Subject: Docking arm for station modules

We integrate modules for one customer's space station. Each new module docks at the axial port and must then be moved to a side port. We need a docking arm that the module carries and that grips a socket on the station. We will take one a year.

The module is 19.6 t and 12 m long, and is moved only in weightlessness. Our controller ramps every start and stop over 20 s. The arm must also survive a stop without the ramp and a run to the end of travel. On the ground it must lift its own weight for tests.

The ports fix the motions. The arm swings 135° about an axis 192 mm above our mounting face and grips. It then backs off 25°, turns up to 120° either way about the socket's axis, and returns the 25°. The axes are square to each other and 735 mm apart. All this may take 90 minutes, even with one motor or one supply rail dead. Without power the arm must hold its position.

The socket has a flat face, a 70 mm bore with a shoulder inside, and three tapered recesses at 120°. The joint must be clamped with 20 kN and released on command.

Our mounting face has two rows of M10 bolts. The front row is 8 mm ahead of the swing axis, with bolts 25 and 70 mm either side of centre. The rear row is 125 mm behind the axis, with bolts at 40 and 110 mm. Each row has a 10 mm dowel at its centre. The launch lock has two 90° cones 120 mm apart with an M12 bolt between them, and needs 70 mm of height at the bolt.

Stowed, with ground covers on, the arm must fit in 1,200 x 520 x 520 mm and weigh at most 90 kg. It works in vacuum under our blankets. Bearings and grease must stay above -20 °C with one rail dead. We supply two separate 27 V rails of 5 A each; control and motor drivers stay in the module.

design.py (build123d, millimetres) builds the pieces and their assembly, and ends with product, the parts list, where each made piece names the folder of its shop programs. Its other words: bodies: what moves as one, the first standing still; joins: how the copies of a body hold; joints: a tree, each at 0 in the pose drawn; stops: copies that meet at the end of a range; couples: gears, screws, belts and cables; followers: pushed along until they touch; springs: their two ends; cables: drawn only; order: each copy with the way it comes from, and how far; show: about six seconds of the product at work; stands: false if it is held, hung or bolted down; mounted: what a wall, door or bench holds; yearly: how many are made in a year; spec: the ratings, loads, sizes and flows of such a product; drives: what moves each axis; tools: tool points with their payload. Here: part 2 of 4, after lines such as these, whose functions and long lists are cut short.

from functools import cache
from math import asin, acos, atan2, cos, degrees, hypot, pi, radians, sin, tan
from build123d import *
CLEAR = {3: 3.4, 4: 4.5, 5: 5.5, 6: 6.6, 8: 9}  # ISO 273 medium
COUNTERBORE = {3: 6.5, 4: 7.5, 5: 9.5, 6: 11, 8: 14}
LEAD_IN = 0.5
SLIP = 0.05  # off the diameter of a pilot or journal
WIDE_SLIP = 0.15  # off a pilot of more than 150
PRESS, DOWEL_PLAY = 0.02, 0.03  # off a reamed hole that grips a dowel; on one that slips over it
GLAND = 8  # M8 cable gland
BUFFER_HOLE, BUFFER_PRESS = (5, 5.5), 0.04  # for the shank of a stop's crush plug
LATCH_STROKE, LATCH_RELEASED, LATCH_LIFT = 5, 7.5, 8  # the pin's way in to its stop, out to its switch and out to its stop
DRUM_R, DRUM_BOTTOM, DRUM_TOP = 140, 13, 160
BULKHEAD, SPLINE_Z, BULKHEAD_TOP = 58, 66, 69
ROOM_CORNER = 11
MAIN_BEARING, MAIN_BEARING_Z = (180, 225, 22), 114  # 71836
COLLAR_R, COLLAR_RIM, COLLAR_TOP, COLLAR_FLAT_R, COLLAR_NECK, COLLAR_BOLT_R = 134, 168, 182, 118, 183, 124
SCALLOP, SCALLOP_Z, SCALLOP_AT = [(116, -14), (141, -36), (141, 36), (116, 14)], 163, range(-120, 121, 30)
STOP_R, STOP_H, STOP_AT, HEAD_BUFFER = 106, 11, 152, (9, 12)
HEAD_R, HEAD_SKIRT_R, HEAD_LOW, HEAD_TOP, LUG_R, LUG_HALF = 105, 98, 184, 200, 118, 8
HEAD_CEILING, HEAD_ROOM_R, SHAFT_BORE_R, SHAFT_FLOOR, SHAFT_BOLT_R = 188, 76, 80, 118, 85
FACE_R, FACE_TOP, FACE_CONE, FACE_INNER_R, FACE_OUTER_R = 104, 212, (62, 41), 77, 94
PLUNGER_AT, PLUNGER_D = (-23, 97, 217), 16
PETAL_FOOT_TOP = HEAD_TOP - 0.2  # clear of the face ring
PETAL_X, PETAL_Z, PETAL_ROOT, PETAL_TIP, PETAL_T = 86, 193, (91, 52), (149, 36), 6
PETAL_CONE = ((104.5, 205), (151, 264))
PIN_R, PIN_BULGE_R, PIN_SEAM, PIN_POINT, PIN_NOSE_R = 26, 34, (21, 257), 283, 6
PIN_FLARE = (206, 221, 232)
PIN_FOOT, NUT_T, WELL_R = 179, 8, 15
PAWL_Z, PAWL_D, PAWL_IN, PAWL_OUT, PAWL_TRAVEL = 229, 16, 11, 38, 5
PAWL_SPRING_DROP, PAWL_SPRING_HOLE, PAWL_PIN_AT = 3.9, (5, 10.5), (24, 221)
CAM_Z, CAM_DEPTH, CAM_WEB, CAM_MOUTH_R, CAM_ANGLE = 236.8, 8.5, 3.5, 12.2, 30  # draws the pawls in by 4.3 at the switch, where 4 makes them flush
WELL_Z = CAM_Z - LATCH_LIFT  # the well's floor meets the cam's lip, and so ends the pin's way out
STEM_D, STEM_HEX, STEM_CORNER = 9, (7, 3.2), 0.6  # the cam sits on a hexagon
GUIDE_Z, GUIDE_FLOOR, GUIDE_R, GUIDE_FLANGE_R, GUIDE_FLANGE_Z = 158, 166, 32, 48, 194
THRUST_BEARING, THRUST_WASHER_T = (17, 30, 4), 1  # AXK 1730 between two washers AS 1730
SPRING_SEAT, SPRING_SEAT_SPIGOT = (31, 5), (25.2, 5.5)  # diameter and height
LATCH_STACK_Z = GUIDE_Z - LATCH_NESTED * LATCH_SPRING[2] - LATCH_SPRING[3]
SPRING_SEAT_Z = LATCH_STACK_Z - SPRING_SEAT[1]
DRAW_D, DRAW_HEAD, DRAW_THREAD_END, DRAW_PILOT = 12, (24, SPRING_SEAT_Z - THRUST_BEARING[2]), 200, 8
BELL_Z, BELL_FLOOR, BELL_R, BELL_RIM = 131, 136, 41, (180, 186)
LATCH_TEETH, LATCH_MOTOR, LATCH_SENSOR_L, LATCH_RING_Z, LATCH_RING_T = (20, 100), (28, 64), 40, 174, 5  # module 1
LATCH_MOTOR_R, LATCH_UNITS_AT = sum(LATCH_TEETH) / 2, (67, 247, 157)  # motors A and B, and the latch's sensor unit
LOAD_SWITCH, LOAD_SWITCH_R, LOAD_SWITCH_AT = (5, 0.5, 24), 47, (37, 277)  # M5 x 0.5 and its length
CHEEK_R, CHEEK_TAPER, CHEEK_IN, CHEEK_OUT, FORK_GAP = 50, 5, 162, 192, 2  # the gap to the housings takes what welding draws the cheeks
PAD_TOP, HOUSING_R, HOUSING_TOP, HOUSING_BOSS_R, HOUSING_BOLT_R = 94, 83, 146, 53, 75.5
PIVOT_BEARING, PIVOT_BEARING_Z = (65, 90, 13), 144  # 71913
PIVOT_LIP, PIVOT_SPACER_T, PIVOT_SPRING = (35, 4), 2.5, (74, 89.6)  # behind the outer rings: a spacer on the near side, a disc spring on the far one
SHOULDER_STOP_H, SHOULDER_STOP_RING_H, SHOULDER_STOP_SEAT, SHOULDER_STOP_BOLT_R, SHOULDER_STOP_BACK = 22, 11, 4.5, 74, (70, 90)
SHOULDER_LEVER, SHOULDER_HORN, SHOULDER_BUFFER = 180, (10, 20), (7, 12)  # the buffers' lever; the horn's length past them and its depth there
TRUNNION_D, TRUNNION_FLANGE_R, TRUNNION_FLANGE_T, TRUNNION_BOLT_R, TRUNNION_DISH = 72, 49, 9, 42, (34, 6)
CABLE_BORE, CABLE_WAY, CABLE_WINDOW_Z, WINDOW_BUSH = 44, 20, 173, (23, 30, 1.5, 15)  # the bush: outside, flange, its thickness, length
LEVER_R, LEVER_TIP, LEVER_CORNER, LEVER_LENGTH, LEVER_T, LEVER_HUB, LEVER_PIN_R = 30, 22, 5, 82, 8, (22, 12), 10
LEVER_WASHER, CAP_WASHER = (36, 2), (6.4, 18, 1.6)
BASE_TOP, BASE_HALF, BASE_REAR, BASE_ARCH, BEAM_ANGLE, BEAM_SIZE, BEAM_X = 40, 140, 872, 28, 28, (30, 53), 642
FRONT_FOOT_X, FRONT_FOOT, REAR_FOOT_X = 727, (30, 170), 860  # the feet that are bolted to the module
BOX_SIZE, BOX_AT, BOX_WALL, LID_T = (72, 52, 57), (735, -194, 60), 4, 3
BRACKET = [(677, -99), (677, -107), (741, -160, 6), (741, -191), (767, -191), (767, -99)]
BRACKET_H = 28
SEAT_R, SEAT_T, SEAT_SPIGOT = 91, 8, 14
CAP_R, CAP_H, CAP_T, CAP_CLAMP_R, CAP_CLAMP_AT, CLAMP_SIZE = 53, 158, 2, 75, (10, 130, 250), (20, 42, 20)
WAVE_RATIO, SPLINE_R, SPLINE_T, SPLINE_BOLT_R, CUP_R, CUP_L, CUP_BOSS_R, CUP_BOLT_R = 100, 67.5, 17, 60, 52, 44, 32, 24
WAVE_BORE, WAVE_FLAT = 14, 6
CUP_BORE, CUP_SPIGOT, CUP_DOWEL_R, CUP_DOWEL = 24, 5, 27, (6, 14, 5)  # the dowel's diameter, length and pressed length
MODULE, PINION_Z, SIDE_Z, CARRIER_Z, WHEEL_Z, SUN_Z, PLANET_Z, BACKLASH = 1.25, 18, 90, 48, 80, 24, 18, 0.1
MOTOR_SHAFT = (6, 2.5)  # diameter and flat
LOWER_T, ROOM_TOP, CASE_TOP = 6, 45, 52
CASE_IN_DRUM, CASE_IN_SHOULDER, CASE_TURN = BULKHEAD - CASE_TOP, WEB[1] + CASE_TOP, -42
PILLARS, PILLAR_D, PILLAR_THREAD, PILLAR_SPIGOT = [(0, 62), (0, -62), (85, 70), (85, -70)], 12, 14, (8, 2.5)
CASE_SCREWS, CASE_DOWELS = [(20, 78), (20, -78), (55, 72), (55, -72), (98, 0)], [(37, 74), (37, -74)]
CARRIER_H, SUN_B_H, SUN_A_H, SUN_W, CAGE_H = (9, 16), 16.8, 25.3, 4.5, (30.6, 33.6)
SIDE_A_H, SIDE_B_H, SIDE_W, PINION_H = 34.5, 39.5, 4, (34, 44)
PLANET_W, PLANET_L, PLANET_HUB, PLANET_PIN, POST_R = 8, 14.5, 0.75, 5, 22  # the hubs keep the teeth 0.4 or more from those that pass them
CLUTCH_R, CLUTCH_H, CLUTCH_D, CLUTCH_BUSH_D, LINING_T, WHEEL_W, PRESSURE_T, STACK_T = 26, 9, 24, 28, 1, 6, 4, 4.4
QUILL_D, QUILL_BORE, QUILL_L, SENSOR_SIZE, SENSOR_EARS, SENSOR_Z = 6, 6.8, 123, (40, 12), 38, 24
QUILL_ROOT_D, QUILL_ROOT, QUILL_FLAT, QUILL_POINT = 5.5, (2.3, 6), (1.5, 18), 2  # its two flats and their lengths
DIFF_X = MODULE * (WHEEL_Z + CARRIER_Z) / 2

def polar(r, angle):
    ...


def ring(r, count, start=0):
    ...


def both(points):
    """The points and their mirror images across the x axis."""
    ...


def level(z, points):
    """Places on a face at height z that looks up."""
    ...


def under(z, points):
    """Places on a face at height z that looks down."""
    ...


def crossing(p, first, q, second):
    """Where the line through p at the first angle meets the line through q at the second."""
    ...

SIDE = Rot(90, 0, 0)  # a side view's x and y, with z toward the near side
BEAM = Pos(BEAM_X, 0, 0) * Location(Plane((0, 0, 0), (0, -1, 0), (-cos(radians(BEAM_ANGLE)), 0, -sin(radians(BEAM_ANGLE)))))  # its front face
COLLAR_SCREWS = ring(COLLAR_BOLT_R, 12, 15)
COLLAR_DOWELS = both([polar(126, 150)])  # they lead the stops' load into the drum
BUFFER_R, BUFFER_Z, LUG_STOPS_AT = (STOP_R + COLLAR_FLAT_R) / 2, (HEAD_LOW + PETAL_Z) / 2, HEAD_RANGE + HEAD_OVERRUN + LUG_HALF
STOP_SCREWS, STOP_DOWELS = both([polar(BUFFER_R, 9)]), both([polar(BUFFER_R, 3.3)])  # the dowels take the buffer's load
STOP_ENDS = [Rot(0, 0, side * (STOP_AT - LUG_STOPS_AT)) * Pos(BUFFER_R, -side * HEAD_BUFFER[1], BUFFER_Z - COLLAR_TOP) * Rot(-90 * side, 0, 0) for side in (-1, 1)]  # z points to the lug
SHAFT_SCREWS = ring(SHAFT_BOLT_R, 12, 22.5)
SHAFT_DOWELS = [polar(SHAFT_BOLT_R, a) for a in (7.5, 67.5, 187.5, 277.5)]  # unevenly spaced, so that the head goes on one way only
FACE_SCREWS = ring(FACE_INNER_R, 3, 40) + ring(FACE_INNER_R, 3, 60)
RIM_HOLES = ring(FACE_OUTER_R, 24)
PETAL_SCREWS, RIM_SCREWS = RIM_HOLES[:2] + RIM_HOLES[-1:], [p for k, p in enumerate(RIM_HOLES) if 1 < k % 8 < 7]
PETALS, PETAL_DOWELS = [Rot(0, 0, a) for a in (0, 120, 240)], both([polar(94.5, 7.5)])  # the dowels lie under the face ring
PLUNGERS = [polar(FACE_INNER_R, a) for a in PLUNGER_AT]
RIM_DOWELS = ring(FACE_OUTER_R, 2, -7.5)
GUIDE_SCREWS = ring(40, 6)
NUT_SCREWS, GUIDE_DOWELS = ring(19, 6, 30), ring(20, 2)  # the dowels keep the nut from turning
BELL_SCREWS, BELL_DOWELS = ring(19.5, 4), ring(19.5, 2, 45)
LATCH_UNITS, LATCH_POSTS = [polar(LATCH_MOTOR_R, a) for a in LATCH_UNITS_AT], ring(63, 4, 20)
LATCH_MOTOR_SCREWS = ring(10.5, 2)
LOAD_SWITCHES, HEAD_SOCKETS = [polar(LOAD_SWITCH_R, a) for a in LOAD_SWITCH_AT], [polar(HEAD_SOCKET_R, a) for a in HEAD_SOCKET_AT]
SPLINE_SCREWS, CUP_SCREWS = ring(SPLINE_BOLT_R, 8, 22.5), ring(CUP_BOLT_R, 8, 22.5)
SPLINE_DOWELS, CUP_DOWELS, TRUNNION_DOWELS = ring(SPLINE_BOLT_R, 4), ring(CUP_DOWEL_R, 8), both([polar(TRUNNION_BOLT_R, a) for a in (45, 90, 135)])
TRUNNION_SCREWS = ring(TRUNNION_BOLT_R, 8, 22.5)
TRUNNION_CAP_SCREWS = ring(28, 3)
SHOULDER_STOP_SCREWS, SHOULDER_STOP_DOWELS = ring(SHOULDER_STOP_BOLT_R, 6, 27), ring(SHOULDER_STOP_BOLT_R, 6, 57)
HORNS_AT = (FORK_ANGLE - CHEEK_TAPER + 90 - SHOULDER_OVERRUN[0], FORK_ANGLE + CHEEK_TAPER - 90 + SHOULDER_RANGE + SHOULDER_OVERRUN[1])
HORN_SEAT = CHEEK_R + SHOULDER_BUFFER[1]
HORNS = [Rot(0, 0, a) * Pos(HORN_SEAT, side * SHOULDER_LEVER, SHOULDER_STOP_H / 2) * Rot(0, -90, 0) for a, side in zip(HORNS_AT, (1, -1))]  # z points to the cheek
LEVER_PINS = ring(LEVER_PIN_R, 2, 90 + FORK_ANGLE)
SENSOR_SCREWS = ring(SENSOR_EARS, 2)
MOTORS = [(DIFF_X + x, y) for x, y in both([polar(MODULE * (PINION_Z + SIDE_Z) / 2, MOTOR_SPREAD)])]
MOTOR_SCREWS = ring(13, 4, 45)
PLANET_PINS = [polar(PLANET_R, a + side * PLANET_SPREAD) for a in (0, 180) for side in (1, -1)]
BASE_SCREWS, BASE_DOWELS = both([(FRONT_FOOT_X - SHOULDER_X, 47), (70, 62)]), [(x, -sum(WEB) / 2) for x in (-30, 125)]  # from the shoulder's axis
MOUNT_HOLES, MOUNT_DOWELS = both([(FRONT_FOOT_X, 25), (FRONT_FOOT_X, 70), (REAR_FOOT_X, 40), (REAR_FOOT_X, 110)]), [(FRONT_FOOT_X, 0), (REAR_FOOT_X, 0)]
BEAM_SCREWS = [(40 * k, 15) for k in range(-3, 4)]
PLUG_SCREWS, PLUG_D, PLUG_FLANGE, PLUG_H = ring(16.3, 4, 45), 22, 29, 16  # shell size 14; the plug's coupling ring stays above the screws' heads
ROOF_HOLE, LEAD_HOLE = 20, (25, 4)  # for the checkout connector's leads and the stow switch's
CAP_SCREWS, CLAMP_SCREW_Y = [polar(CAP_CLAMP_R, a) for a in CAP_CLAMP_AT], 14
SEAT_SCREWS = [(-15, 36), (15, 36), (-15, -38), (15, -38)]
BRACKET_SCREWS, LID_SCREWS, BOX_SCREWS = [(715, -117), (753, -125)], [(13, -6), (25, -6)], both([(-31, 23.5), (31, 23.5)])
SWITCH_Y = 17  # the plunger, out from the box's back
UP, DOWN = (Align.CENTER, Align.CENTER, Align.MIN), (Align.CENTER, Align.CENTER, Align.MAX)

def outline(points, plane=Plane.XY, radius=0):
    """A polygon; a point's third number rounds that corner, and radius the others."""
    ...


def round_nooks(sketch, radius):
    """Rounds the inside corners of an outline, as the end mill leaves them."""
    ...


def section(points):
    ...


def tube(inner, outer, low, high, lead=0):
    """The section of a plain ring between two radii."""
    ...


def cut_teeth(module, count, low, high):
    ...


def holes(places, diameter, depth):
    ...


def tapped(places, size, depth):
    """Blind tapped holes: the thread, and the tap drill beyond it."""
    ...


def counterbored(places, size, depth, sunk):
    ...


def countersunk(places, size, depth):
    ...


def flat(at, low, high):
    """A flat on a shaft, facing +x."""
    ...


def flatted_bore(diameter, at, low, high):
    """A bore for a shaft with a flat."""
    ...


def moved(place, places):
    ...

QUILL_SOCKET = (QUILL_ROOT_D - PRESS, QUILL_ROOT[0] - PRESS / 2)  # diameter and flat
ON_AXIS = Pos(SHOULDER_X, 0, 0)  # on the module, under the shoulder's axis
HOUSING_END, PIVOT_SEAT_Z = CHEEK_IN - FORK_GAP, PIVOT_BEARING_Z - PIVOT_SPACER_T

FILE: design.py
def make_shoulder_stop():
    # A yoke with a buffer on each horn. Its ring lies under the far cheek, and is keyed to the housing by the boss and six dowels
    past, depth = SHOULDER_HORN
    tips = [[tuple((Rot(0, 0, a) * Pos(HORN_SEAT + back, side * (SHOULDER_LEVER + past))).position)[:2] for back in (0, depth)] for a, side in zip(HORNS_AT, (1, -1))]
    crotch = crossing(tips[0][0], HORNS_AT[0] + 90, tips[1][0], HORNS_AT[1] + 90)
    x, y = SHOULDER_STOP_BACK
    horns = outline([(*crotch, 20), *tips[0], (-x, y, 40), (x, y, 40), *tips[1][::-1]], radius=2)
    with BuildPart() as stop:
        with BuildSketch() as plan:
            add(horns)
            Circle(HOUSING_R)
            round_nooks(plan, ROOM_CORNER)
        extrude(amount=SHOULDER_STOP_RING_H)
        extrude(horns, SHOULDER_STOP_H)
        holes(level(SHOULDER_STOP_H, [(0, 0)]), 2 * HOUSING_BOSS_R, SHOULDER_STOP_H)
        counterbored(level(SHOULDER_STOP_H, SHOULDER_STOP_SCREWS), 6, SHOULDER_STOP_H, SHOULDER_STOP_H - SHOULDER_STOP_SEAT)
        holes(level(SHOULDER_STOP_H, SHOULDER_STOP_DOWELS), 8 + DOWEL_PLAY, SHOULDER_STOP_H)
        holes(HORNS, *BUFFER_HOLE)
    return stop.part


def buffer(diameter, length):
    """A plug of soft aluminium, which an overrun crushes at 145 to 180 MPa; it is renewed after one."""
    shank, depth = (BUFFER_HOLE[0] + BUFFER_PRESS) / 2, BUFFER_HOLE[1] - 1
    with BuildPart() as plug:
        revolve(section([(0, -depth), (shank, -depth, LEAD_IN), (shank, 0), (diameter / 2, 0), (diameter / 2, length), (0, length)]), Axis.Z)
    return plug.part


def make_shoulder_buffer():
    # 5.6 to 6.9 kN, which is 1000 to 1250 N m
    return buffer(*SHOULDER_BUFFER)


PIVOT_BEARING_TOP = PIVOT_BEARING_Z + PIVOT_BEARING[2]
TRUNNION_END, TRUNNION_TOP = PAD_TOP + CUP_L, CHEEK_OUT + TRUNNION_FLANGE_T
LEVER_Z = TRUNNION_TOP - TRUNNION_DISH[1]
SPIGOT_END, CHIP_ROOM = TRUNNION_END - CUP_SPIGOT, (4.5, 10)  # the drilled hole that the quill's socket is broached in
CABLE_WINDOW = Pos(0, 0, CABLE_WINDOW_Z) * Rot(0, -90, 0)  # z points to the elbow


def trunnion(drives):
    journal, body, spigot = PIVOT_BEARING[0] / 2, (TRUNNION_D - SLIP) / 2, (CUP_BORE - DOWEL_PLAY) / 2
    end = [(0, SPIGOT_END), (spigot, SPIGOT_END, LEAD_IN), (spigot, TRUNNION_END)] if drives else [(0, TRUNNION_END)]  # the spigot centres the flexspline
    with BuildPart() as part:
        revolve(section(end + [(journal, TRUNNION_END, 1), (journal, PIVOT_BEARING_TOP), (body, PIVOT_BEARING_TOP, LEAD_IN), (body, CHEEK_OUT), (TRUNNION_FLANGE_R, CHEEK_OUT),
                               (TRUNNION_FLANGE_R, TRUNNION_TOP, LEAD_IN), (TRUNNION_DISH[0], TRUNNION_TOP, LEAD_IN), (TRUNNION_DISH[0], LEVER_Z), (0, LEVER_Z)]), Axis.Z)
        counterbored(level(TRUNNION_TOP, TRUNNION_SCREWS), 6, TRUNNION_FLANGE_T, 6)
        holes(under(CHEEK_OUT, TRUNNION_DOWELS), 6 + DOWEL_PLAY, 5.5)
        if drives:  # bolted to the flexspline; carries the quill and the lever
            counterbored(level(LEVER_Z, CUP_SCREWS), 8, LEVER_Z, LEVER_Z - TRUNNION_END - 29)
            holes(under(TRUNNION_END, CUP_DOWELS), CUP_DOWEL[0] - PRESS, CUP_DOWEL[2])
            tapped(level(LEVER_Z, [(0, 0)]), 6, 15)
            holes(level(LEVER_Z, LEVER_PINS), 4 - PRESS, 9)
            holes(under(SPIGOT_END, [(0, 0)]), *CHIP_ROOM)
            flatted_bore(*QUILL_SOCKET, SPIGOT_END, SPIGOT_END + QUILL_ROOT[1])
        else:  # hollow, and open under its cap: the harnesses are drawn through with their plugs on
            holes(level(LEVER_Z, [(0, 0)]), CABLE_BORE, LEVER_Z)
            holes([CABLE_WINDOW * Pos(0, 0, TRUNNION_D / 2)], WINDOW_BUSH[0], TRUNNION_D / 2)
            tapped(level(LEVER_Z, TRUNNION_CAP_SCREWS), 3, 6)
    return part.part


def make_drive_trunnion():
    return trunnion(True)


def make_cable_trunnion():
    return trunnion(False)


TRUNNION_CAP = (2 * TRUNNION_DISH[0] - 1, 2)


def make_trunnion_cap():
    with BuildPart() as cap:
        Cylinder(TRUNNION_CAP[0] / 2, TRUNNION_CAP[1], align=UP)
        holes(level(TRUNNION_CAP[1], TRUNNION_CAP_SCREWS), CLEAR[3], TRUNNION_CAP[1])
    return cap.part


def make_pivot_spacer():
    # faced to the measured fork: it sets the disc spring's fitted height on the far side
    with BuildPart() as spacer:
        revolve(tube(PIVOT_LIP[0] + 4, PIVOT_BEARING[1] / 2 - 0.1, PIVOT_SEAT_Z, PIVOT_BEARING_Z), Axis.Z)
    return spacer.part


def make_pivot_dust_ring():
    # grips the trunnion, so that the cold draws it away from the housing
    with BuildPart() as dust:
        revolve(tube((TRUNNION_D - SLIP - 0.1) / 2, PIVOT_BEARING[1] / 2 - 0.3, PIVOT_BEARING_TOP, HOUSING_END), Axis.Z)
    return dust.part


def make_lever():
    hub_r, hub_h = LEVER_HUB
    with BuildPart() as lever:
        with BuildSketch(Plane.XY.offset(hub_h)) as plan:
            Circle(LEVER_R)
            add(outline([polar(LEVER_R, -6), polar(LEVER_R, 186), (-LEVER_TIP, -LEVER_LENGTH), (LEVER_TIP, -LEVER_LENGTH)]))
            Circle(LEVER_LENGTH, mode=Mode.INTERSECT)
            fillet(plan.vertices().group_by(Axis.Y)[0], LEVER_CORNER)  # leads onto the plunger
        extrude(amount=LEVER_T)
        Cylinder(hub_r, hub_h, align=UP)
        holes(level(hub_h + LEVER_T, [(0, 0)]), CLEAR[6], hub_h + LEVER_T)
        holes(level(hub_h + LEVER_T, ring(LEVER_PIN_R, 2, 90)), 4.1, hub_h + LEVER_T)
    return lever.part


def make_lever_washer():
    diameter, thickness = LEVER_WASHER
    with BuildPart() as washer:
        revolve(tube(CLEAR[6] / 2, diameter / 2, 0, thickness), Axis.Z)
        holes(level(thickness, ring(LEVER_PIN_R, 2, 90)), CLEAR[4], thickness)
    return washer.part


def base_profile():
    toe = (BEAM_X + polar(BEAM_SIZE[0], BEAM_ANGLE)[0], polar(BEAM_SIZE[0], BEAM_ANGLE)[1])
    return [toe, crossing(toe, BEAM_ANGLE, (0, BASE_ARCH), 0), (BASE_REAR - 52, BASE_ARCH), (BASE_REAR - 52 + BASE_ARCH, 0), (BASE_REAR, 0), (BASE_REAR, BASE_TOP),
            crossing(toe, 90 + BEAM_ANGLE, (0, BASE_TOP), 0)]


def make_base_frame():
    with BuildPart() as base:
        extrude(outline(base_profile(), Plane.XZ), BASE_HALF, both=True)
        with BuildSketch(), Locations((FRONT_FOOT_X, 0)):
            RectangleRounded(*FRONT_FOOT, 6)
        extrude(amount=BASE_ARCH)
        tapped(moved(BEAM, level(-BEAM_SIZE[0], BEAM_SCREWS)), 6, 13)
        holes(level(BASE_TOP, BRACKET_SCREWS), CLEAR[5], BASE_TOP)
        holes(moved(ON_AXIS, under(0, [LEAD_HOLE])), GLAND, BASE_TOP)
        counterbored(moved(ON_AXIS, under(0, BASE_SCREWS)), 8, BASE_TOP, BASE_ARCH)
        holes(moved(ON_AXIS, level(BASE_TOP, BASE_DOWELS)), 8 + DOWEL_PLAY, 7)
        # eight M10 bolts and two dowels, from the module into the two feet
        tapped(under(0, MOUNT_HOLES), 10, 24)
        holes(under(0, MOUNT_DOWELS), 10 + DOWEL_PLAY, 15)
    return base.part


def make_connector_beam():
    # the base's front rail
    depth, height = BEAM_SIZE
    with BuildPart() as beam:
        Box(2 * BASE_HALF, height, depth, align=(Align.CENTER, Align.MIN, Align.MAX))
        holes(level(0, BEAM_SCREWS), CLEAR[6], depth)
    return beam.part


BOX = Pos(*BOX_AT) * SIDE  # the middle of the box's open back
BOX_GLAND = Pos(-BOX_SIZE[0] / 2, 6, SWITCH_Y + 17) * Rot(0, -90, 0)


def make_box_bracket():
    with BuildPart() as bracket:
        extrude(outline(BRACKET, Plane.XY.offset(BASE_TOP)), BRACKET_H)
        extrude(outline([(692, -105), (761, -105), (761, -166)], Plane.XY.offset(BASE_TOP + 8), 6), BRACKET_H, mode=Mode.SUBTRACT)
        holes(level(BASE_TOP + 8, BRACKET_SCREWS), 5, 8)
        tapped(moved(BOX, level(-LID_T, LID_SCREWS)), 4, 10)
    return bracket.part


def make_box_lid():
    with BuildPart() as lid:
        with BuildSketch():
            RectangleRounded(BOX_SIZE[0], BOX_SIZE[2], 2)
        extrude(amount=-LID_T)
        holes(level(0, LID_SCREWS), CLEAR[4], LID_T)
        holes(level(0, BOX_SCREWS), CLEAR[3], LID_T)
    return lid.part


def make_switch_box():
    width, depth, height = BOX_SIZE
    with BuildPart() as box:
        with BuildSketch():
            RectangleRounded(width, height, 2)
        extrude(amount=depth)
        with BuildSketch():
            RectangleRounded(width - 2 * BOX_WALL, height - 2 * BOX_WALL, 16)
        extrude(amount=depth - BOX_WALL, mode=Mode.SUBTRACT)
        with Locations((5 - width / 2, height / 2, 0)):  # the rib along its top
            Box(10, 8, depth, align=UP)
        tapped(under(0, BOX_SCREWS), 3, 8)
        holes([Pos(0, height / 2, SWITCH_Y) * Rot(-90, 0, 0)], 12.5, BOX_WALL)
        holes([BOX_GLAND], GLAND, BOX_WALL)
    return box.part


def make_cap_seat():
    spigot = CAP_R - CAP_T - 0.5
    with BuildPart() as seat:
        revolve(section([(0, 0), (SEAT_R - 20, 0), (SEAT_R - 20, 2), (SEAT_R, 2), (SEAT_R, SEAT_T, LEAD_IN), (spigot, SEAT_T), (spigot, SEAT_T + SEAT_SPIGOT, 1), (0, SEAT_T + SEAT_SPIGOT)]), Axis.Z)
        top = SEAT_T + SEAT_SPIGOT
        counterbored(level(top, SEAT_SCREWS), 5, top, top - 8)
        holes(level(top, [(0, 0)]), PLUG_D + 0.5, top)
        tapped(level(top, PLUG_SCREWS), 3, 8)
        holes(level(SEAT_T, CAP_SCREWS), 6, SEAT_T)
    return seat.part


CAP_BEND = 5
CAP_HOLES = [polar(CAP_CLAMP_R + 3, a + 60) for a in CAP_CLAMP_AT]
CLAMP_SCREWS = [Rot(0, 0, a) * p for a in CAP_CLAMP_AT for p in under(0, both([(CAP_CLAMP_R, CLAMP_SCREW_Y)]))]


def make_red_cap():
    dome, inner = CAP_H - CAP_R, CAP_R - CAP_T
    with BuildPart() as cap:
        with BuildSketch(Plane.XZ) as wall:
            with BuildLine():
                Polyline((CAP_R + CAP_BEND, CAP_T), (SEAT_R, CAP_T), (SEAT_R, 0), (CAP_R + CAP_BEND, 0))
                RadiusArc((CAP_R + CAP_BEND, 0), (inner, CAP_T + CAP_BEND), CAP_BEND + CAP_T)
                Line((inner, CAP_T + CAP_BEND), (inner, dome))
                RadiusArc((inner, dome), (0, dome + inner), -inner)
                Line((0, dome + inner), (0, CAP_H))
                RadiusArc((0, CAP_H), (CAP_R, dome), CAP_R)
                Line((CAP_R, dome), (CAP_R, CAP_T + CAP_BEND))
                RadiusArc((CAP_R, CAP_T + CAP_BEND), (CAP_R + CAP_BEND, CAP_T), -CAP_BEND)
            make_face()
        revolve(wall.sketch, Axis.Z)
        holes(level(CAP_T, CAP_SCREWS), CLEAR[6], CAP_T)
        countersunk(CLAMP_SCREWS, 3, CAP_T)
        holes(level(CAP_T, CAP_HOLES), 7, CAP_T)
    return cap.part


def make_cap_clamp():
    with BuildPart() as clamp:
        with BuildSketch():
            RectangleRounded(*CLAMP_SIZE[:2], 3)
        extrude(amount=CLAMP_SIZE[2])
        holes(level(CLAMP_SIZE[2], [(0, 0)]), CLEAR[6], CLAMP_SIZE[2])
        tapped(under(0, both([(0, CLAMP_SCREW_Y)])), 3, 8)
    return clamp.part


# ---- Head
BEARINGS_TOP = MAIN_BEARING_Z + 2 * MAIN_BEARING[2]
DUST_RING_R, DUST_RING_TOP = 107, 163


def make_collar():
    # its spigot is faced to the measured bearings, and clamps their outer rings
    spigot = (MAIN_BEARING[1] - WIDE_SLIP) / 2
    with BuildPart() as collar:
        revolve(section([(DUST_RING_R, BEARINGS_TOP), (spigot, BEARINGS_TOP, LEAD_IN), (spigot, DRUM_TOP), (COLLAR_R, DRUM_TOP), (COLLAR_R, COLLAR_RIM), (COLLAR_FLAT_R, COLLAR_TOP),
                         (HEAD_R, COLLAR_TOP), (HEAD_R, COLLAR_NECK), (HEAD_SKIRT_R + 1, COLLAR_NECK, LEAD_IN), (HEAD_SKIRT_R + 1, DUST_RING_TOP), (DUST_RING_R, DUST_RING_TOP)]), Axis.Z)
        for angle in SCALLOP_AT:
            extrude(outline(SCALLOP, Plane.XY.offset(SCALLOP_Z), 9).rotate(Axis.Z, angle), COLLAR_TOP, mode=Mode.SUBTRACT)
        counterbored(level(COLLAR_TOP, COLLAR_SCREWS), 6, COLLAR_TOP, COLLAR_TOP - COLLAR_RIM + 2)
        tapped([Rot(0, 0, side * STOP_AT) * p for side in (1, -1) for p in level(COLLAR_TOP, STOP_SCREWS)], 4, 9)
        holes([Rot(0, 0, side * STOP_AT) * p for side in (1, -1) for p in level(COLLAR_TOP, STOP_DOWELS)], 8 - PRESS, 13)
        holes(under(DRUM_TOP, COLLAR_DOWELS), 8 + DOWEL_PLAY, 8.5)
    return collar.part


def make_head_dust_ring():
    # floats, with room to shrink in the cold
    with BuildPart() as dust:
        revolve(tube(HEAD_SKIRT_R + 0.8, DUST_RING_R - 0.5, BEARINGS_TOP, DUST_RING_TOP - 0.1), Axis.Z)
    return dust.part


def make_stop_block():
    # either end takes the buffer, so that both blocks are alike
    with BuildPart() as stop:
        revolve(tube(STOP_R, COLLAR_FLAT_R, 0, STOP_H).rotate(Axis.Z, LUG_STOPS_AT - STOP_AT), Axis.Z, 2 * (STOP_AT - LUG_STOPS_AT))
        with Locations(*STOP_ENDS):
            Box(4 * STOP_H, 4 * STOP_H, 2 * HEAD_BUFFER[1], align=UP, mode=Mode.SUBTRACT)
        holes(STOP_ENDS, *BUFFER_HOLE)
        counterbored(level(STOP_H, STOP_SCREWS), 4, STOP_H, 4.5)
        holes(under(0, STOP_DOWELS), 8 + DOWEL_PLAY, 7.5)
    return stop.part


def make_head_buffer():
    # 9.2 to 11.5 kN, which is 1030 to 1290 N m
    return buffer(*HEAD_BUFFER)


CUP_TOP = SPLINE_Z + CUP_L
CASSETTE_SCREWS = ring(75.5, 3, LATCH_UNITS_AT[-1])

def make_head_shaft():
    journal, low, top = MAIN_BEARING[0] / 2, CUP_TOP - 2, BEARINGS_TOP - 0.8
    with BuildPart() as shaft:
        revolve(section([(10, CUP_TOP), (CUP_BOSS_R + SLIP / 2, CUP_TOP), (CUP_BOSS_R + SLIP / 2, low, LEAD_IN), (journal + 5, low, LEAD_IN), (journal + 5, MAIN_BEARING_Z),
                         (journal, MAIN_BEARING_Z), (journal, top, 1), (SHAFT_BORE_R, top, LEAD_IN), (SHAFT_BORE_R, SHAFT_FLOOR), (10, SHAFT_FLOOR)]), Axis.Z)
        countersunk(level(SHAFT_FLOOR, CUP_SCREWS), 8, SHAFT_FLOOR)
        holes(under(CUP_TOP, CUP_DOWELS), CUP_DOWEL[0] - PRESS, CUP_DOWEL[2])
        holes(level(SHAFT_FLOOR, LATCH_UNITS[:2]), LATCH_MOTOR[0] + 3, SHAFT_FLOOR)
        holes(level(SHAFT_FLOOR, HEAD_SOCKETS), 12.5, SHAFT_FLOOR)
        holes(level(SHAFT_FLOOR, SENSOR_SCREWS), 3, SHAFT_FLOOR)
        holes(level(SHAFT_FLOOR, CASSETTE_SCREWS), CLEAR[3], SHAFT_FLOOR)
        tapped(level(top, SHAFT_SCREWS), 5, 14)
        holes(level(top, SHAFT_DOWELS), 6 + DOWEL_PLAY, 11)
    return shaft.part


SHAFT_SCREW_Z, PLUNGER_Z, PETAL_DOWEL_Z = 187, 190, 185.5
PLUNGER_TAIL, PLUNGER_PLUG = (8, 7), (10, 14)  # M8 x 1, and its plug: diameter and length


def make_head_body():
    spigot, low, room, depth = SHAFT_BORE_R - WIDE_SLIP / 2, BEARINGS_TOP - 5, (PLUNGER_D - 1) / 2, 35
    with BuildPart() as head:
        revolve(section([(HEAD_ROOM_R, low), (spigot, low, LEAD_IN), (spigot, BEARINGS_TOP), (HEAD_SKIRT_R, BEARINGS_TOP, LEAD_IN), (HEAD_SKIRT_R, HEAD_LOW), (HEAD_R, HEAD_LOW), (HEAD_R, HEAD_TOP),
                         (GUIDE_FLANGE_R + 0.5, HEAD_TOP), (GUIDE_FLANGE_R + 0.5, GUIDE_FLANGE_Z), (GUIDE_R, GUIDE_FLANGE_Z, LEAD_IN), (GUIDE_R, HEAD_CEILING), (HEAD_ROOM_R, HEAD_CEILING)]), Axis.Z)
        revolve(tube(HEAD_R - 1, LUG_R, HEAD_LOW, PETAL_Z).rotate(Axis.Z, -LUG_HALF), Axis.Z, 2 * LUG_HALF)  # meets the buffers
        with PolarLocations(PETAL_X, 3), Locations((0, 0, PETAL_Z)):
            Box(HEAD_R, 2 * HEAD_R, HEAD_R, align=(Align.MIN, Align.CENTER, Align.MIN), mode=Mode.SUBTRACT)
        counterbored(level(HEAD_TOP, SHAFT_SCREWS), 5, HEAD_TOP - BEARINGS_TOP, HEAD_TOP - SHAFT_SCREW_Z)
        tapped(level(HEAD_TOP, FACE_SCREWS), 6, 9)
        tapped(level(HEAD_TOP, RIM_HOLES), 4, 16)
        holes([petal * p for petal in PETALS for p in level(PETAL_Z, PETAL_DOWELS)], 6 - PRESS, PETAL_Z - PETAL_DOWEL_Z)
        holes(under(BEARINGS_TOP, SHAFT_DOWELS), 6 - PRESS, 10)
        holes(level(HEAD_TOP, PLUNGERS), PLUNGER_D, 11)  # M16 x 1, with room for the plug under it
        holes(level(HEAD_TOP, PLUNGERS), 2 * room, depth)
        with Locations(*level(HEAD_TOP - depth, PLUNGERS)):
            Cone(0, room, room * tan(radians(20)), align=DOWN, mode=Mode.SUBTRACT)  # the drill's point
        holes(level(HEAD_TOP, LATCH_POSTS), 4, HEAD_TOP - HEAD_CEILING)
        holes(level(GUIDE_FLANGE_Z, GUIDE_SCREWS), 5, GUIDE_FLANGE_Z - HEAD_CEILING)
    return head.part


def make_face_ring():
    with BuildPart() as face:
        revolve(section([(FACE_CONE[1], HEAD_TOP), (FACE_R, HEAD_TOP), (FACE_R, FACE_TOP, 3), (FACE_CONE[0], FACE_TOP), (FACE_CONE[1], HEAD_TOP + 2)]), Axis.Z)
        counterbored(level(FACE_TOP, FACE_SCREWS), 6, FACE_TOP, 7)
        counterbored(level(FACE_TOP, RIM_SCREWS), 4, FACE_TOP, 5)
        holes([petal * p for petal in PETALS for p in level(FACE_TOP, PETAL_SCREWS)], COUNTERBORE[4], FACE_TOP)  # the petals' screws stand free in these
        holes(level(FACE_TOP, RIM_DOWELS), 5, 6)
        holes(level(FACE_TOP, PLUNGERS), PLUNGER_D + 0.5, FACE_TOP)
    return face.part


def petal_section():
    (r0, z0), (r1, z1) = PETAL_CONE
    return [(PETAL_X - 10, PETAL_Z), (HEAD_R, PETAL_Z), (r1 + PETAL_T, z1 - PETAL_T), (r1 + PETAL_T, z1), (r1, z1), (r0, z0), (r0, PETAL_FOOT_TOP), (PETAL_X - 10, PETAL_FOOT_TOP)]


def make_petal():
    flank = degrees(atan2(PETAL_TIP[1] - PETAL_ROOT[1], PETAL_TIP[0] - PETAL_ROOT[0]))
    root, tip = (crossing(PETAL_ROOT, flank, (x, 0), 90) for x in (PETAL_X + 0.1, 2 * PETAL_X))
    with BuildPart() as petal:
        revolve(section(petal_section()).rotate(Axis.Z, -45), Axis.Z, 90)
        extrude(outline([(root[0], -root[1]), (tip[0], -tip[1]), tip, root]), PIN_POINT, mode=Mode.INTERSECT)
        holes(level(PETAL_FOOT_TOP, PETAL_SCREWS), CLEAR[4], PETAL_FOOT_TOP - PETAL_Z)
        holes(level(PETAL_FOOT_TOP, PETAL_DOWELS), 6 + DOWEL_PLAY, PETAL_FOOT_TOP - PETAL_Z)
    return petal.part


# ---- Latch. Pawls and cam have a bonded film of molybdenum disulphide: its friction in vacuum is 0.1, and they would jam at 0.6
PAWLS = [Rot(0, 0, a) * Pos(0, 0, PAWL_Z) * Rot(0, 90, 0) * Rot(0, 0, 180) for a in PLUNGER_AT]  # z points outward, x up
NUT_Z, NUT_R, NUT_TOP = PIN_FOOT - NUT_T, 11, 197
NUT_RECESS_Z, NUT_THREAD_Z, NUT_RELIEF_D = NUT_Z + 3, NUT_Z + 6, 13  # room for the draw screw's clip, and above it for the end of its thread
NUT_ROOM_TOP, STEM_BORE_R, CAM_THREAD = DRAW_THREAD_END + 8, 4.75, 12.5
PIN_SHANK_R = PIN_R - 0.05  # stays free in the bronze guide even if both heaters fail, down to -150 C
CAM_TOP, STEM_TOP = CAM_Z + CAM_DEPTH + CAM_WEB, CAM_Z + CAM_DEPTH + STEM_HEX[1]
GUIDE_DOWEL = (6, 28)
PAWL_FLOOR, PAWL_PIN_ENTRY = PAWL_IN - PAWL_TRAVEL, 21
PAWL_PIN_D, PAWL_PIN_SPOT = 3, 4  # the cross pin, and the spot faces that its drill starts on
PAWL_PIN_SEATS = [p * Pos(PAWL_PIN_AT[1] - PAWL_Z, -side * PAWL_PIN_ENTRY, PAWL_PIN_AT[0]) * Rot(90 * side, 0, 0) for p in PAWLS for side in (1, -1)]  # z points outward
PAWL_RAMP = ((-5, PAWL_OUT), (PAWL_D / 2, PAWL_OUT - 7))  # the lead-in that the socket pushes on
PAWL_SPRING = (0.5, 4.5, PAWL_TRAVEL + PAWL_SPRING_HOLE[1])  # wire, outside and fitted length


def make_nose_pin():
    shank = PIN_SHANK_R
    with BuildPart() as pin:
        revolve(section([(NUT_R, PIN_FOOT, LEAD_IN), (shank, PIN_FOOT, LEAD_IN), (shank, PIN_FLARE[0]), (PIN_BULGE_R, PIN_FLARE[1]), (PIN_BULGE_R, PIN_FLARE[2]), PIN_SEAM,
                         (WELL_R, PIN_SEAM[1], LEAD_IN), (WELL_R, WELL_Z), (STEM_BORE_R, WELL_Z), (STEM_BORE_R, NUT_ROOM_TOP), (NUT_R, NUT_ROOM_TOP)]), Axis.Z)
        holes([p * Pos(0, 0, PAWL_OUT) for p in PAWLS], PAWL_D, PAWL_OUT - PAWL_FLOOR)
        holes([p * Pos(0, 0, PAWL_D / 2) for p in PAWL_PIN_SEATS], PAWL_PIN_SPOT, PAWL_D / 2)
        holes(PAWL_PIN_SEATS[::2], PAWL_PIN_D, 2 * PAWL_PIN_ENTRY)
        tapped(under(PIN_FOOT, NUT_SCREWS), 4, 12)
        holes(under(PIN_FOOT, GUIDE_DOWELS), CLEAR[6], GUIDE_Z + GUIDE_DOWEL[1] + LATCH_STROKE + 2 - PIN_FOOT)  # room for the guide's dowels
    return pin.part


TIP_SPIGOT, TIP_ROOMS = (WELL_R + PRESS, 6), ((25, 4.5), (14, 9.5))  # radius and length; the rooms for the release cam and its screw


def make_nose_tip():
    r, z = PIN_SEAM
    with BuildPart() as tip:
        corner = (PIN_NOSE_R + 1.5, PIN_POINT)
        revolve(outline([(0, z - TIP_SPIGOT[1]), (WELL_R - LEAD_IN, z - TIP_SPIGOT[1]), (TIP_SPIGOT[0], z - TIP_SPIGOT[1] + 1), (TIP_SPIGOT[0], z), (r, z), (*corner, PIN_NOSE_R), (0, PIN_POINT)], Plane.XZ), Axis.Z)
        for room in TIP_ROOMS:
            holes(under(z - TIP_SPIGOT[1], [(0, 0)]), *room)
    return tip.part


HORN_W, NOTCH_FLOOR, NOTCH_END, PAWL_SLOT, PAWL_FACE = 6, -0.5, 21, 6.4, 7


def make_pawl():
    # along z from the pin's axis; x points to the pin's tip
    r = PAWL_D / 2 - 0.08
    top, notch = PAWL_D / 2, NOTCH_FLOOR
    with BuildPart() as pawl:
        revolve(tube(0, r, PAWL_IN, PAWL_OUT), Axis.Z)
        extrude(outline([*PAWL_RAMP, (top, PAWL_OUT)], Plane.XZ), top, both=True, mode=Mode.SUBTRACT)
        with BuildSketch(Plane.YZ) as end:  # curved like the pin
            with Locations((0, PAWL_OUT - PIN_BULGE_R)):
                Circle(PIN_BULGE_R)
        extrude(end.sketch, top, both=True, mode=Mode.INTERSECT)
        # the notch and horn for the release cam
        extrude(outline([(top, PAWL_IN + 0.5), (notch, PAWL_IN + 0.5 + (top - notch) * tan(radians(CAM_ANGLE))), (notch, NOTCH_END), (top, NOTCH_END)], Plane.XZ), top, both=True, mode=Mode.SUBTRACT)
        for side in (1, -1):
            with Locations((notch, side * (HORN_W + top) / 2, PAWL_IN)):
                Box(top, top, NOTCH_END - PAWL_IN, align=(Align.MIN, Align.CENTER, Align.MIN), mode=Mode.SUBTRACT)
        # the flat that the cross pin lies in
        with Locations((-PAWL_SLOT, 0, PAWL_PIN_AT[0] - 1.5)):
            Box(top, PAWL_D, PAWL_TRAVEL + 3, align=(Align.MAX, Align.CENTER, Align.MIN), mode=Mode.SUBTRACT)
        # the face that bears on the socket's shoulder
        with Locations((-PAWL_FACE, 0, PIN_BULGE_R - 1)):
            Box(top, PAWL_D, PAWL_D, align=(Align.MAX, Align.CENTER, Align.MIN), mode=Mode.SUBTRACT)
        holes(under(PAWL_IN, [(-PAWL_SPRING_DROP, 0)]), *PAWL_SPRING_HOLE)
    return pawl.part


def make_pawl_spring():
    wire, outside, length = PAWL_SPRING
    with BuildPart() as spring:
        revolve(tube(outside / 2 - wire, outside / 2, 0, length), Axis.Z)
    return spring.part


def make_release_cam():
    # its hexagon keeps the pawls' drag off the screw
    throat = CAM_MOUTH_R - CAM_DEPTH * tan(radians(CAM_ANGLE))
    with BuildPart() as cam:
        revolve(section([(CAM_MOUTH_R, CAM_Z), (WELL_R - 0.5, CAM_Z), (WELL_R - 0.5, CAM_TOP, 6), (0, CAM_TOP), (0, CAM_Z + CAM_DEPTH), (throat, CAM_Z + CAM_DEPTH)]), Axis.Z)
        hexagon(STEM_HEX[0] + SLIP, CAM_TOP, -CAM_WEB, Mode.SUBTRACT, STEM_CORNER)
    return cam.part


def make_pin_guide():
    pilot = GUIDE_R - SLIP / 2
    with BuildPart() as guide:
        revolve(section([(DRAW_D / 2, GUIDE_Z), (pilot, GUIDE_Z, LEAD_IN), (pilot, GUIDE_FLANGE_Z), (GUIDE_FLANGE_R, GUIDE_FLANGE_Z), (GUIDE_FLANGE_R, HEAD_TOP, LEAD_IN),
                         (PIN_R, HEAD_TOP, 1), (PIN_R, GUIDE_FLOOR), (DRAW_D / 2, GUIDE_FLOOR)]), Axis.Z)
        countersunk(level(HEAD_TOP, GUIDE_SCREWS), 5, HEAD_TOP - GUIDE_FLANGE_Z)
        holes(under(GUIDE_Z, GUIDE_DOWELS), GUIDE_DOWEL[0] - PRESS, GUIDE_FLOOR - GUIDE_Z)
    return guide.part


def make_spring_seat():
    # hardened and ground: it takes the disc springs' inner edge, and backs the needle bearing over its whole face
    bore, rim, spigot, top = DRAW_D / 2 + 0.1, SPRING_SEAT[0] / 2, SPRING_SEAT_SPIGOT[0] / 2, LATCH_STACK_Z + SPRING_SEAT_SPIGOT[1]
    with BuildPart() as seat:
        revolve(section([(bore, SPRING_SEAT_Z), (rim, SPRING_SEAT_Z), (rim, LATCH_STACK_Z), (spigot, LATCH_STACK_Z), (spigot, top, LEAD_IN), (bore, top)]), Axis.Z)
    return seat.part


def make_draw_nut():
    with BuildPart() as nut:
        revolve(section([(NUT_R, NUT_Z), (PIN_R - 1, NUT_Z, LEAD_IN), (PIN_R - 1, PIN_FOOT), (NUT_R - 0.1, PIN_FOOT), (NUT_R - 0.1, NUT_TOP, LEAD_IN), (DRAW_D / 2, NUT_TOP),
                         (DRAW_D / 2, NUT_RECESS_Z), (NUT_R, NUT_RECESS_Z)]), Axis.Z)
        holes(under(NUT_Z, [(0, 0)]), NUT_RELIEF_D, NUT_THREAD_Z - NUT_Z)
        counterbored(under(NUT_Z, NUT_SCREWS), 4, NUT_T, 4.5)
        holes(under(NUT_Z, GUIDE_DOWELS), GUIDE_DOWEL[0] + 0.2, NUT_T)
    return nut.part


CLIP_Z, CLIP_GROOVE = GUIDE_FLOOR + 0.1, (11.5, 1.1)  # DIN 471 size 12


def make_draw_screw():
    r, shank, pilot, seat = DRAW_D / 2, (DRAW_D - SLIP) / 2, (DRAW_PILOT - SLIP) / 2, CAM_Z + CAM_DEPTH
    groove, groove_top = CLIP_GROOVE[0] / 2, CLIP_Z + CLIP_GROOVE[1]
    journal, journal_top = (THRUST_BEARING[0] - SLIP) / 2, SPRING_SEAT_Z - 0.3
    with BuildPart() as screw:
        revolve(section([(0, BELL_Z), (pilot, BELL_Z, LEAD_IN), (pilot, BELL_FLOOR), (DRAW_HEAD[0], BELL_FLOOR), DRAW_HEAD, (journal, DRAW_HEAD[1]),
                         (journal, journal_top), (shank, journal_top), (shank, CLIP_Z), (groove, CLIP_Z), (groove, groove_top), (shank, groove_top),
                         (shank, NUT_Z - 2), (r, NUT_Z - 2), (r, DRAW_THREAD_END, 1.2), (STEM_D / 2, DRAW_THREAD_END), (STEM_D / 2, seat), (0, seat)]), Axis.Z)
        hexagon(STEM_HEX[0], seat, STEM_HEX[1], corner=STEM_CORNER)
        holes(under(BELL_FLOOR, BELL_SCREWS), 4, DRAW_HEAD[1] - BELL_FLOOR)
        holes(under(BELL_FLOOR, BELL_DOWELS), 4 - PRESS, DRAW_HEAD[1] - BELL_FLOOR)
        tapped(level(STEM_TOP, [(0, 0)]), 4, CAM_THREAD)
    return screw.part


def make_latch_wheel():
    # bell-shaped, so that the thrust bearing and the pin's guide lie inside it
    tip = LATCH_TEETH[1] / 2 + 1
    with BuildPart() as wheel:
        revolve(section([(DRAW_PILOT / 2, BELL_Z), (BELL_R, BELL_Z, 1), (BELL_R, BELL_RIM[0]), (tip, BELL_RIM[0]), (tip, BELL_RIM[1]), (BELL_R - 3, BELL_RIM[1], LEAD_IN),
                         (BELL_R - 3, BELL_FLOOR), (DRAW_PILOT / 2, BELL_FLOOR)]), Axis.Z)
        cut_teeth(1, LATCH_TEETH[1], *BELL_RIM)
        countersunk(under(BELL_Z, BELL_SCREWS), 4, BELL_FLOOR - BELL_Z)
        holes(under(BELL_Z, BELL_DOWELS), 4 + DOWEL_PLAY, BELL_FLOOR - BELL_Z)
    return wheel.part


LATCH_PINION_BORE = (MOTOR_SHAFT[0] + DOWEL_PLAY, MOTOR_SHAFT[1] + DOWEL_PLAY / 2)  # diameter and flat


def make_latch_pinion():
    # slides onto its shaft's flat with retaining adhesive, so that no pressing force goes through the gearbox
    with BuildPart() as pinion:
        revolve(tube(0, LATCH_TEETH[0] / 2 + 1, *BELL_RIM), Axis.Z)
        cut_teeth(1, LATCH_TEETH[0], *BELL_RIM)
        flatted_bore(*LATCH_PINION_BORE, *BELL_RIM)
    return pinion.part


def make_latch_motor_ring():
    top = LATCH_RING_Z + LATCH_RING_T
    with BuildPart() as plate:
        revolve(tube(BELL_R + 0.6, HEAD_ROOM_R - SLIP, LATCH_RING_Z, top), Axis.Z)
        with Locations(*level(top, LATCH_POSTS)):
            Cylinder(6, HEAD_CEILING - top, align=UP)
        holes(level(HEAD_CEILING, LATCH_POSTS), CLEAR[4], HEAD_CEILING)
        holes(level(top, LATCH_UNITS), 8.1, LATCH_RING_T)
        holes(level(top, LOAD_SWITCHES), LOAD_SWITCH[0], LATCH_RING_T)
        countersunk([m * p for m in level(0, LATCH_UNITS) for p in level(top, LATCH_MOTOR_SCREWS)], 3, LATCH_RING_T)
        holes(level(top, PLUNGERS), 16, LATCH_RING_T)
    return plate.part


# ---- Gear case, one in the shoulder and one in the drum. Two motors drive the suns of a spur differential,
# whose carrier drives the wave generator through a slip clutch.
CASE_BEARINGS = {"input": (15, 24, 5), "carrier": (10, 19, 5), "sun": (8, 16, 5)}  # 6802, 6800, 688
PLATE_NOSE = [(-6, 71), (-20, 25), (-20, -25), (-6, -71)]
SHOULDER_GAP = 0.1  # end play of each shaft


def bearing_seat(place, name, thickness):
    _, outside, width = CASE_BEARINGS[name]
    holes([place], outside, width)
    holes([place], outside - 2.5, thickness)


def make_lower_plate():
    with BuildPart() as plate:
        extrude(outline(PLATE_NOSE + [(95, -80), (95, 80)], radius=8), LOWER_T)
        bearing_seat(Pos(0, 0, LOWER_T), "input", LOWER_T)
        bearing_seat(Pos(DIFF_X, 0, LOWER_T), "carrier", LOWER_T)
        holes(level(LOWER_T, both([(42, 38)])), 48, LOWER_T)
        countersunk(under(0, PILLARS), 5, LOWER_T)
        holes(under(0, PILLARS), PILLAR_SPIGOT[0], LOWER_T)
    return plate.part


def make_motor_plate():
    thickness = CASE_TOP - ROOM_TOP
    with BuildPart() as plate:
        extrude(outline(PLATE_NOSE + [(16, -88), (93, -80), (162, -43), (162, 43), (93, 80), (16, 88)], Plane.XY.offset(ROOM_TOP), 8), thickness)
        bearing_seat(*under(ROOM_TOP, [(0, 0)]), "input", thickness)
        bearing_seat(*under(ROOM_TOP, [(DIFF_X, 0)]), "sun", thickness)
        holes(under(ROOM_TOP, both([(42, 32)])), 44, thickness)
        holes(under(ROOM_TOP, MOTORS), 16, thickness)
        countersunk([m * p for m in level(0, MOTORS) for p in under(ROOM_TOP, MOTOR_SCREWS)], 3, thickness)
        countersunk(level(CASE_TOP, PILLARS), 5, thickness)
        holes(level(CASE_TOP, PILLARS), PILLAR_SPIGOT[0], thickness)
        holes(under(ROOM_TOP, CASE_SCREWS), 6, thickness)
        holes(under(ROOM_TOP, CASE_DOWELS), 5 - PRESS, thickness)
        holes(under(ROOM_TOP, both(SPLINE_SCREWS[1:2])), CLEAR[8], thickness)  # room for two screws' tips
    return plate.part


PILLAR_ENDS = (LOWER_T - PILLAR_SPIGOT[1], ROOM_TOP + PILLAR_SPIGOT[1])


def make_pillar():
    # its spigots hold the two plates' bearings in line
    (low, high), spigot = PILLAR_ENDS, (PILLAR_SPIGOT[0] - DOWEL_PLAY) / 2
    with BuildPart() as pillar:
        revolve(tube(0, PILLAR_D / 2, LOWER_T, ROOM_TOP, LEAD_IN), Axis.Z)
        revolve(tube(0, spigot, low, high, 0.3), Axis.Z)
        tapped(under(low, [(0, 0)]) + level(high, [(0, 0)]), 5, PILLAR_THREAD)
    return pillar.part


PINION_HUB = 7  # its radius
SET_SCREW = Pos(PINION_HUB, 0, PINION_H[1] - 2.5) * Rot(0, 90, 0)


def make_motor_pinion():
    low, high = PINION_H
    middle, tip = (low + high) / 2, MODULE * (PINION_Z / 2 + 1)
    with BuildPart() as pinion:
        revolve(section([(MOTOR_SHAFT[0] / 2 + 0.01, low), (tip, low), (tip, middle), (PINION_HUB, middle), (PINION_HUB, high), (MOTOR_SHAFT[0] / 2 + 0.01, high)]), Axis.Z)
        cut_teeth(MODULE, PINION_Z, low, middle)
        holes([SET_SCREW], 3, PINION_HUB)
    return pinion.part


SLEEVE, SUN_SHAFT = (16, 7), (10, 4)  # diameter and flat
SUN_PILOT = (6, 7)  # its hole in the carrier
# The side wheels are pressed on as far as the flats' ends, so that their short hubs hold them square
SIDE_A_BORE, SIDE_B_BORE = ((diameter - SLIP - PRESS, at - (SLIP + PRESS) / 2) for diameter, at in (SLEEVE, SUN_SHAFT))


def side_wheel(low, hub_top, hub_r, bore):
    with BuildPart() as wheel:
        tip = MODULE * (SIDE_Z / 2 + 1)
        revolve(section([(0, low), (tip, low), (tip, low + SIDE_W), (hub_r, low + SIDE_W), (hub_r, hub_top), (0, hub_top)]), Axis.Z)
        cut_teeth(MODULE, SIDE_Z, low, low + SIDE_W)
        flatted_bore(*bore, low, hub_top)
        holes(level(low + SIDE_W, ring(33, 6)), 24, SIDE_W)
    return wheel.part


def make_side_wheel_a():
    return side_wheel(SIDE_A_H, SIDE_B_H - SHOULDER_GAP, 11, SIDE_A_BORE)


def make_side_wheel_b():
    return side_wheel(SIDE_B_H, ROOM_TOP - SHOULDER_GAP, 6.5, SIDE_B_BORE)


def make_sun_shaft():
    tip, shaft, journal, top = SUN_Z / 2 + 1, (SUN_SHAFT[0] - SLIP) / 2, CASE_BEARINGS["sun"][0] / 2, ROOM_TOP - SHOULDER_GAP
    pilot, low, thrust, end = (SUN_PILOT[0] - SLIP) / 2, CARRIER_H[1] - 5, CARRIER_H[1] + SHOULDER_GAP, ROOM_TOP + CASE_BEARINGS["sun"][2]
    with BuildPart() as sun:
        revolve(section([(0, low), (pilot, low, LEAD_IN), (pilot, thrust), (shaft, thrust), (shaft, SUN_B_H), (tip, SUN_B_H), (tip, SUN_B_H + SUN_W), (shaft, SUN_B_H + SUN_W),
                         (shaft, top, 0.3), (journal, top), (journal, end, LEAD_IN), (0, end)]), Axis.Z)
        cut_teeth(1, SUN_Z, SUN_B_H, SUN_B_H + SUN_W)
        flat(SUN_SHAFT[1] - SLIP / 2, SIDE_B_H, top)
    return sun.part


def make_sun_sleeve():
    tip, bore, outside, low, top = SUN_Z / 2 + 1, SUN_SHAFT[0] / 2, (SLEEVE[0] - SLIP) / 2, SUN_B_H + SUN_W + SHOULDER_GAP, SIDE_B_H - SHOULDER_GAP
    with BuildPart() as sun:
        revolve(section([(bore, low), (7, low), (7, SUN_A_H), (tip, SUN_A_H), (tip, SUN_A_H + SUN_W), (outside, SUN_A_H + SUN_W), (outside, top, LEAD_IN), (bore, top)]), Axis.Z)
        cut_teeth(1, SUN_Z, SUN_A_H, SUN_A_H + SUN_W)
        flat(SLEEVE[1] - SLIP / 2, SIDE_A_H, top)
    return sun.part


def make_planet():
    tip, bore = PLANET_Z / 2 + 1, PLANET_PIN / 2 + 0.015
    with BuildPart() as planet:
        revolve(tube(bore, 4.5, 0, PLANET_L), Axis.Z)
        revolve(tube(bore, tip, PLANET_HUB, PLANET_HUB + PLANET_W), Axis.Z)
        cut_teeth(1, PLANET_Z, PLANET_HUB, PLANET_HUB + PLANET_W)
    return planet.part


CAGE_POSTS = ring(POST_R, 2, 90)


def make_carrier_gear():
    (low, top), tip, journal = CARRIER_H, MODULE * (CARRIER_Z / 2 + 1), CASE_BEARINGS["carrier"][0] / 2
    with BuildPart() as carrier:
        revolve(section([(0, 1), (journal, 1, LEAD_IN), (journal, LOWER_T), (6.4, LOWER_T), (6.4, low), (tip, low), (tip, top), (0, top)]), Axis.Z)
        cut_teeth(MODULE, CARRIER_Z, low, top)
        holes(level(top, [(0, 0)]), *SUN_PILOT)
        holes(level(top, PLANET_PINS), PLANET_PIN - PRESS, top - low)
        holes(level(top, CAGE_POSTS), 4, top - low)
    return carrier.part


def make_carrier_plate():
    low, top = CAGE_H
    with BuildPart() as plate:
        revolve(tube(SLEEVE[0] / 2, 28, low, top), Axis.Z)
        with Locations(*level(low, CAGE_POSTS)):
            Cylinder(5, low - CARRIER_H[1], align=DOWN)
        countersunk(level(top, CAGE_POSTS), 4, top)
        holes(level(top, PLANET_PINS), PLANET_PIN + 0.1, top - low)
    return plate.part


WHEEL_H = CLUTCH_H + LINING_T
PRESSURE_H = WHEEL_H + WHEEL_W + LINING_T
STACK_H = PRESSURE_H + PRESSURE_T
CLUTCH_FLAT, CLUTCH_SEAT_END = 10.5, STACK_H - 0.5
CLUTCH_NUT, CLUTCH_THREAD = 20, (STACK_H + 2, STACK_H + 17)  # M20 x 1


def make_clutch_wheel():
    # runs free on its bush, between the two linings; they are greased like the teeth
    with BuildPart() as wheel:
        revolve(tube(CLUTCH_BUSH_D / 2, MODULE * (WHEEL_Z / 2 + 1), WHEEL_H, WHEEL_H + WHEEL_W), Axis.Z)
        cut_teeth(MODULE, WHEEL_Z, WHEEL_H, WHEEL_H + WHEEL_W)
        holes(level(WHEEL_H + WHEEL_W, ring(36, 8)), 14, WHEEL_W)
    return wheel.part


def make_clutch_bush():
    with BuildPart() as bush:
        revolve(tube(CLUTCH_D / 2, CLUTCH_BUSH_D / 2 + PRESS, WHEEL_H + 0.2, WHEEL_H + WHEEL_W - 0.2, 0.3), Axis.Z)
    return bush.part


def make_pressure_plate():
    # turns with the shaft by its flat, and so keeps all torque off the springs and the nut
    with BuildPart() as plate:
        revolve(tube(0, CLUTCH_R, PRESSURE_H, STACK_H), Axis.Z)
        flatted_bore(CLUTCH_D + 0.2, CLUTCH_FLAT + 0.1, PRESSURE_H, STACK_H)
    return plate.part


WAVE_HUB, WAVE_SEAT = 21, 24
WAVE_RING_Z, WAVE_GROOVE = WAVE_HUB + 0.1, (13.4, 1.1)  # DIN 471 size 14; it takes the generator's thrust of 400 N
WAVE_IN_DRUM, WAVE_IN_SHOULDER = SPLINE_Z - CASE_IN_DRUM, CASE_IN_SHOULDER - PAD_TOP


def wave_groove(in_drum):
    """Where the groove for the retaining ring begins and ends."""
    return [WAVE_IN_DRUM + z if in_drum else WAVE_IN_SHOULDER - z for z in (WAVE_RING_Z, WAVE_RING_Z + WAVE_GROOVE[1])]


def input_shaft(in_drum):
    """Hollow for the quill; it reaches up to the wave generator in the drum, and down to it in the shoulder."""
    bore, seat, journal, collar = QUILL_BORE / 2, (WAVE_BORE - SLIP) / 2, CASE_BEARINGS["input"][0] / 2, 8.9
    top, hub = ROOM_TOP - SHOULDER_GAP, (CLUTCH_D - SLIP) / 2
    low = [(bore, 1), (journal, 1, LEAD_IN)] if in_drum else [(bore, WAVE_IN_SHOULDER - WAVE_SEAT), (seat, WAVE_IN_SHOULDER - WAVE_SEAT, LEAD_IN), (seat, WAVE_IN_SHOULDER), (journal, WAVE_IN_SHOULDER)]
    high = [(journal, WAVE_IN_DRUM), (seat, WAVE_IN_DRUM), (seat, WAVE_IN_DRUM + WAVE_SEAT, LEAD_IN), (bore, WAVE_IN_DRUM + WAVE_SEAT)] if in_drum else [(journal, CASE_TOP - 2, LEAD_IN), (bore, CASE_TOP - 2)]
    with BuildPart() as shaft:
        revolve(section(low + [(journal, LOWER_T), (collar, LOWER_T), (collar, CLUTCH_H - 2), (CLUTCH_R, CLUTCH_H - 2), (CLUTCH_R, CLUTCH_H), (hub, CLUTCH_H),
                               (hub, CLUTCH_SEAT_END, 0.3), (CLUTCH_NUT / 2, CLUTCH_SEAT_END), (CLUTCH_NUT / 2, CLUTCH_THREAD[1], 0.8),
                               (collar, CLUTCH_THREAD[1]), (collar, top), (journal, top)] + high), Axis.Z)
        revolve(tube(WAVE_GROOVE[0] / 2, WAVE_BORE, *wave_groove(in_drum)), Axis.Z, mode=Mode.SUBTRACT)
        flat(CLUTCH_FLAT, PRESSURE_H - 0.5, CLUTCH_SEAT_END)
        start = WAVE_IN_DRUM if in_drum else WAVE_IN_SHOULDER - WAVE_SEAT
        flat(WAVE_FLAT - SLIP / 2, start, start + WAVE_SEAT)
    return shaft.part


def make_head_input_shaft():
    return input_shaft(True)


def make_shoulder_input_shaft():
    return input_shaft(False)


def make_quill():
    # Carries the joint's angle through the input shaft to the sensor unit. Its root is pressed, with retaining adhesive, into a socket with a flat.
    # Both its flats face one way, so the unit is zeroed on the bench
    r, root, low = QUILL_D / 2, QUILL_ROOT_D / 2, -QUILL_ROOT[1]
    with BuildPart() as quill:
        revolve(section([(0, low), (root, low, 0.7), (root, 0), (r, 0), (r, QUILL_L, QUILL_POINT), (0, QUILL_L)]), Axis.Z)
        flat(QUILL_ROOT[0], low, 0)
        flat(QUILL_FLAT[0], QUILL_L - QUILL_FLAT[1], QUILL_L)
    return quill.part
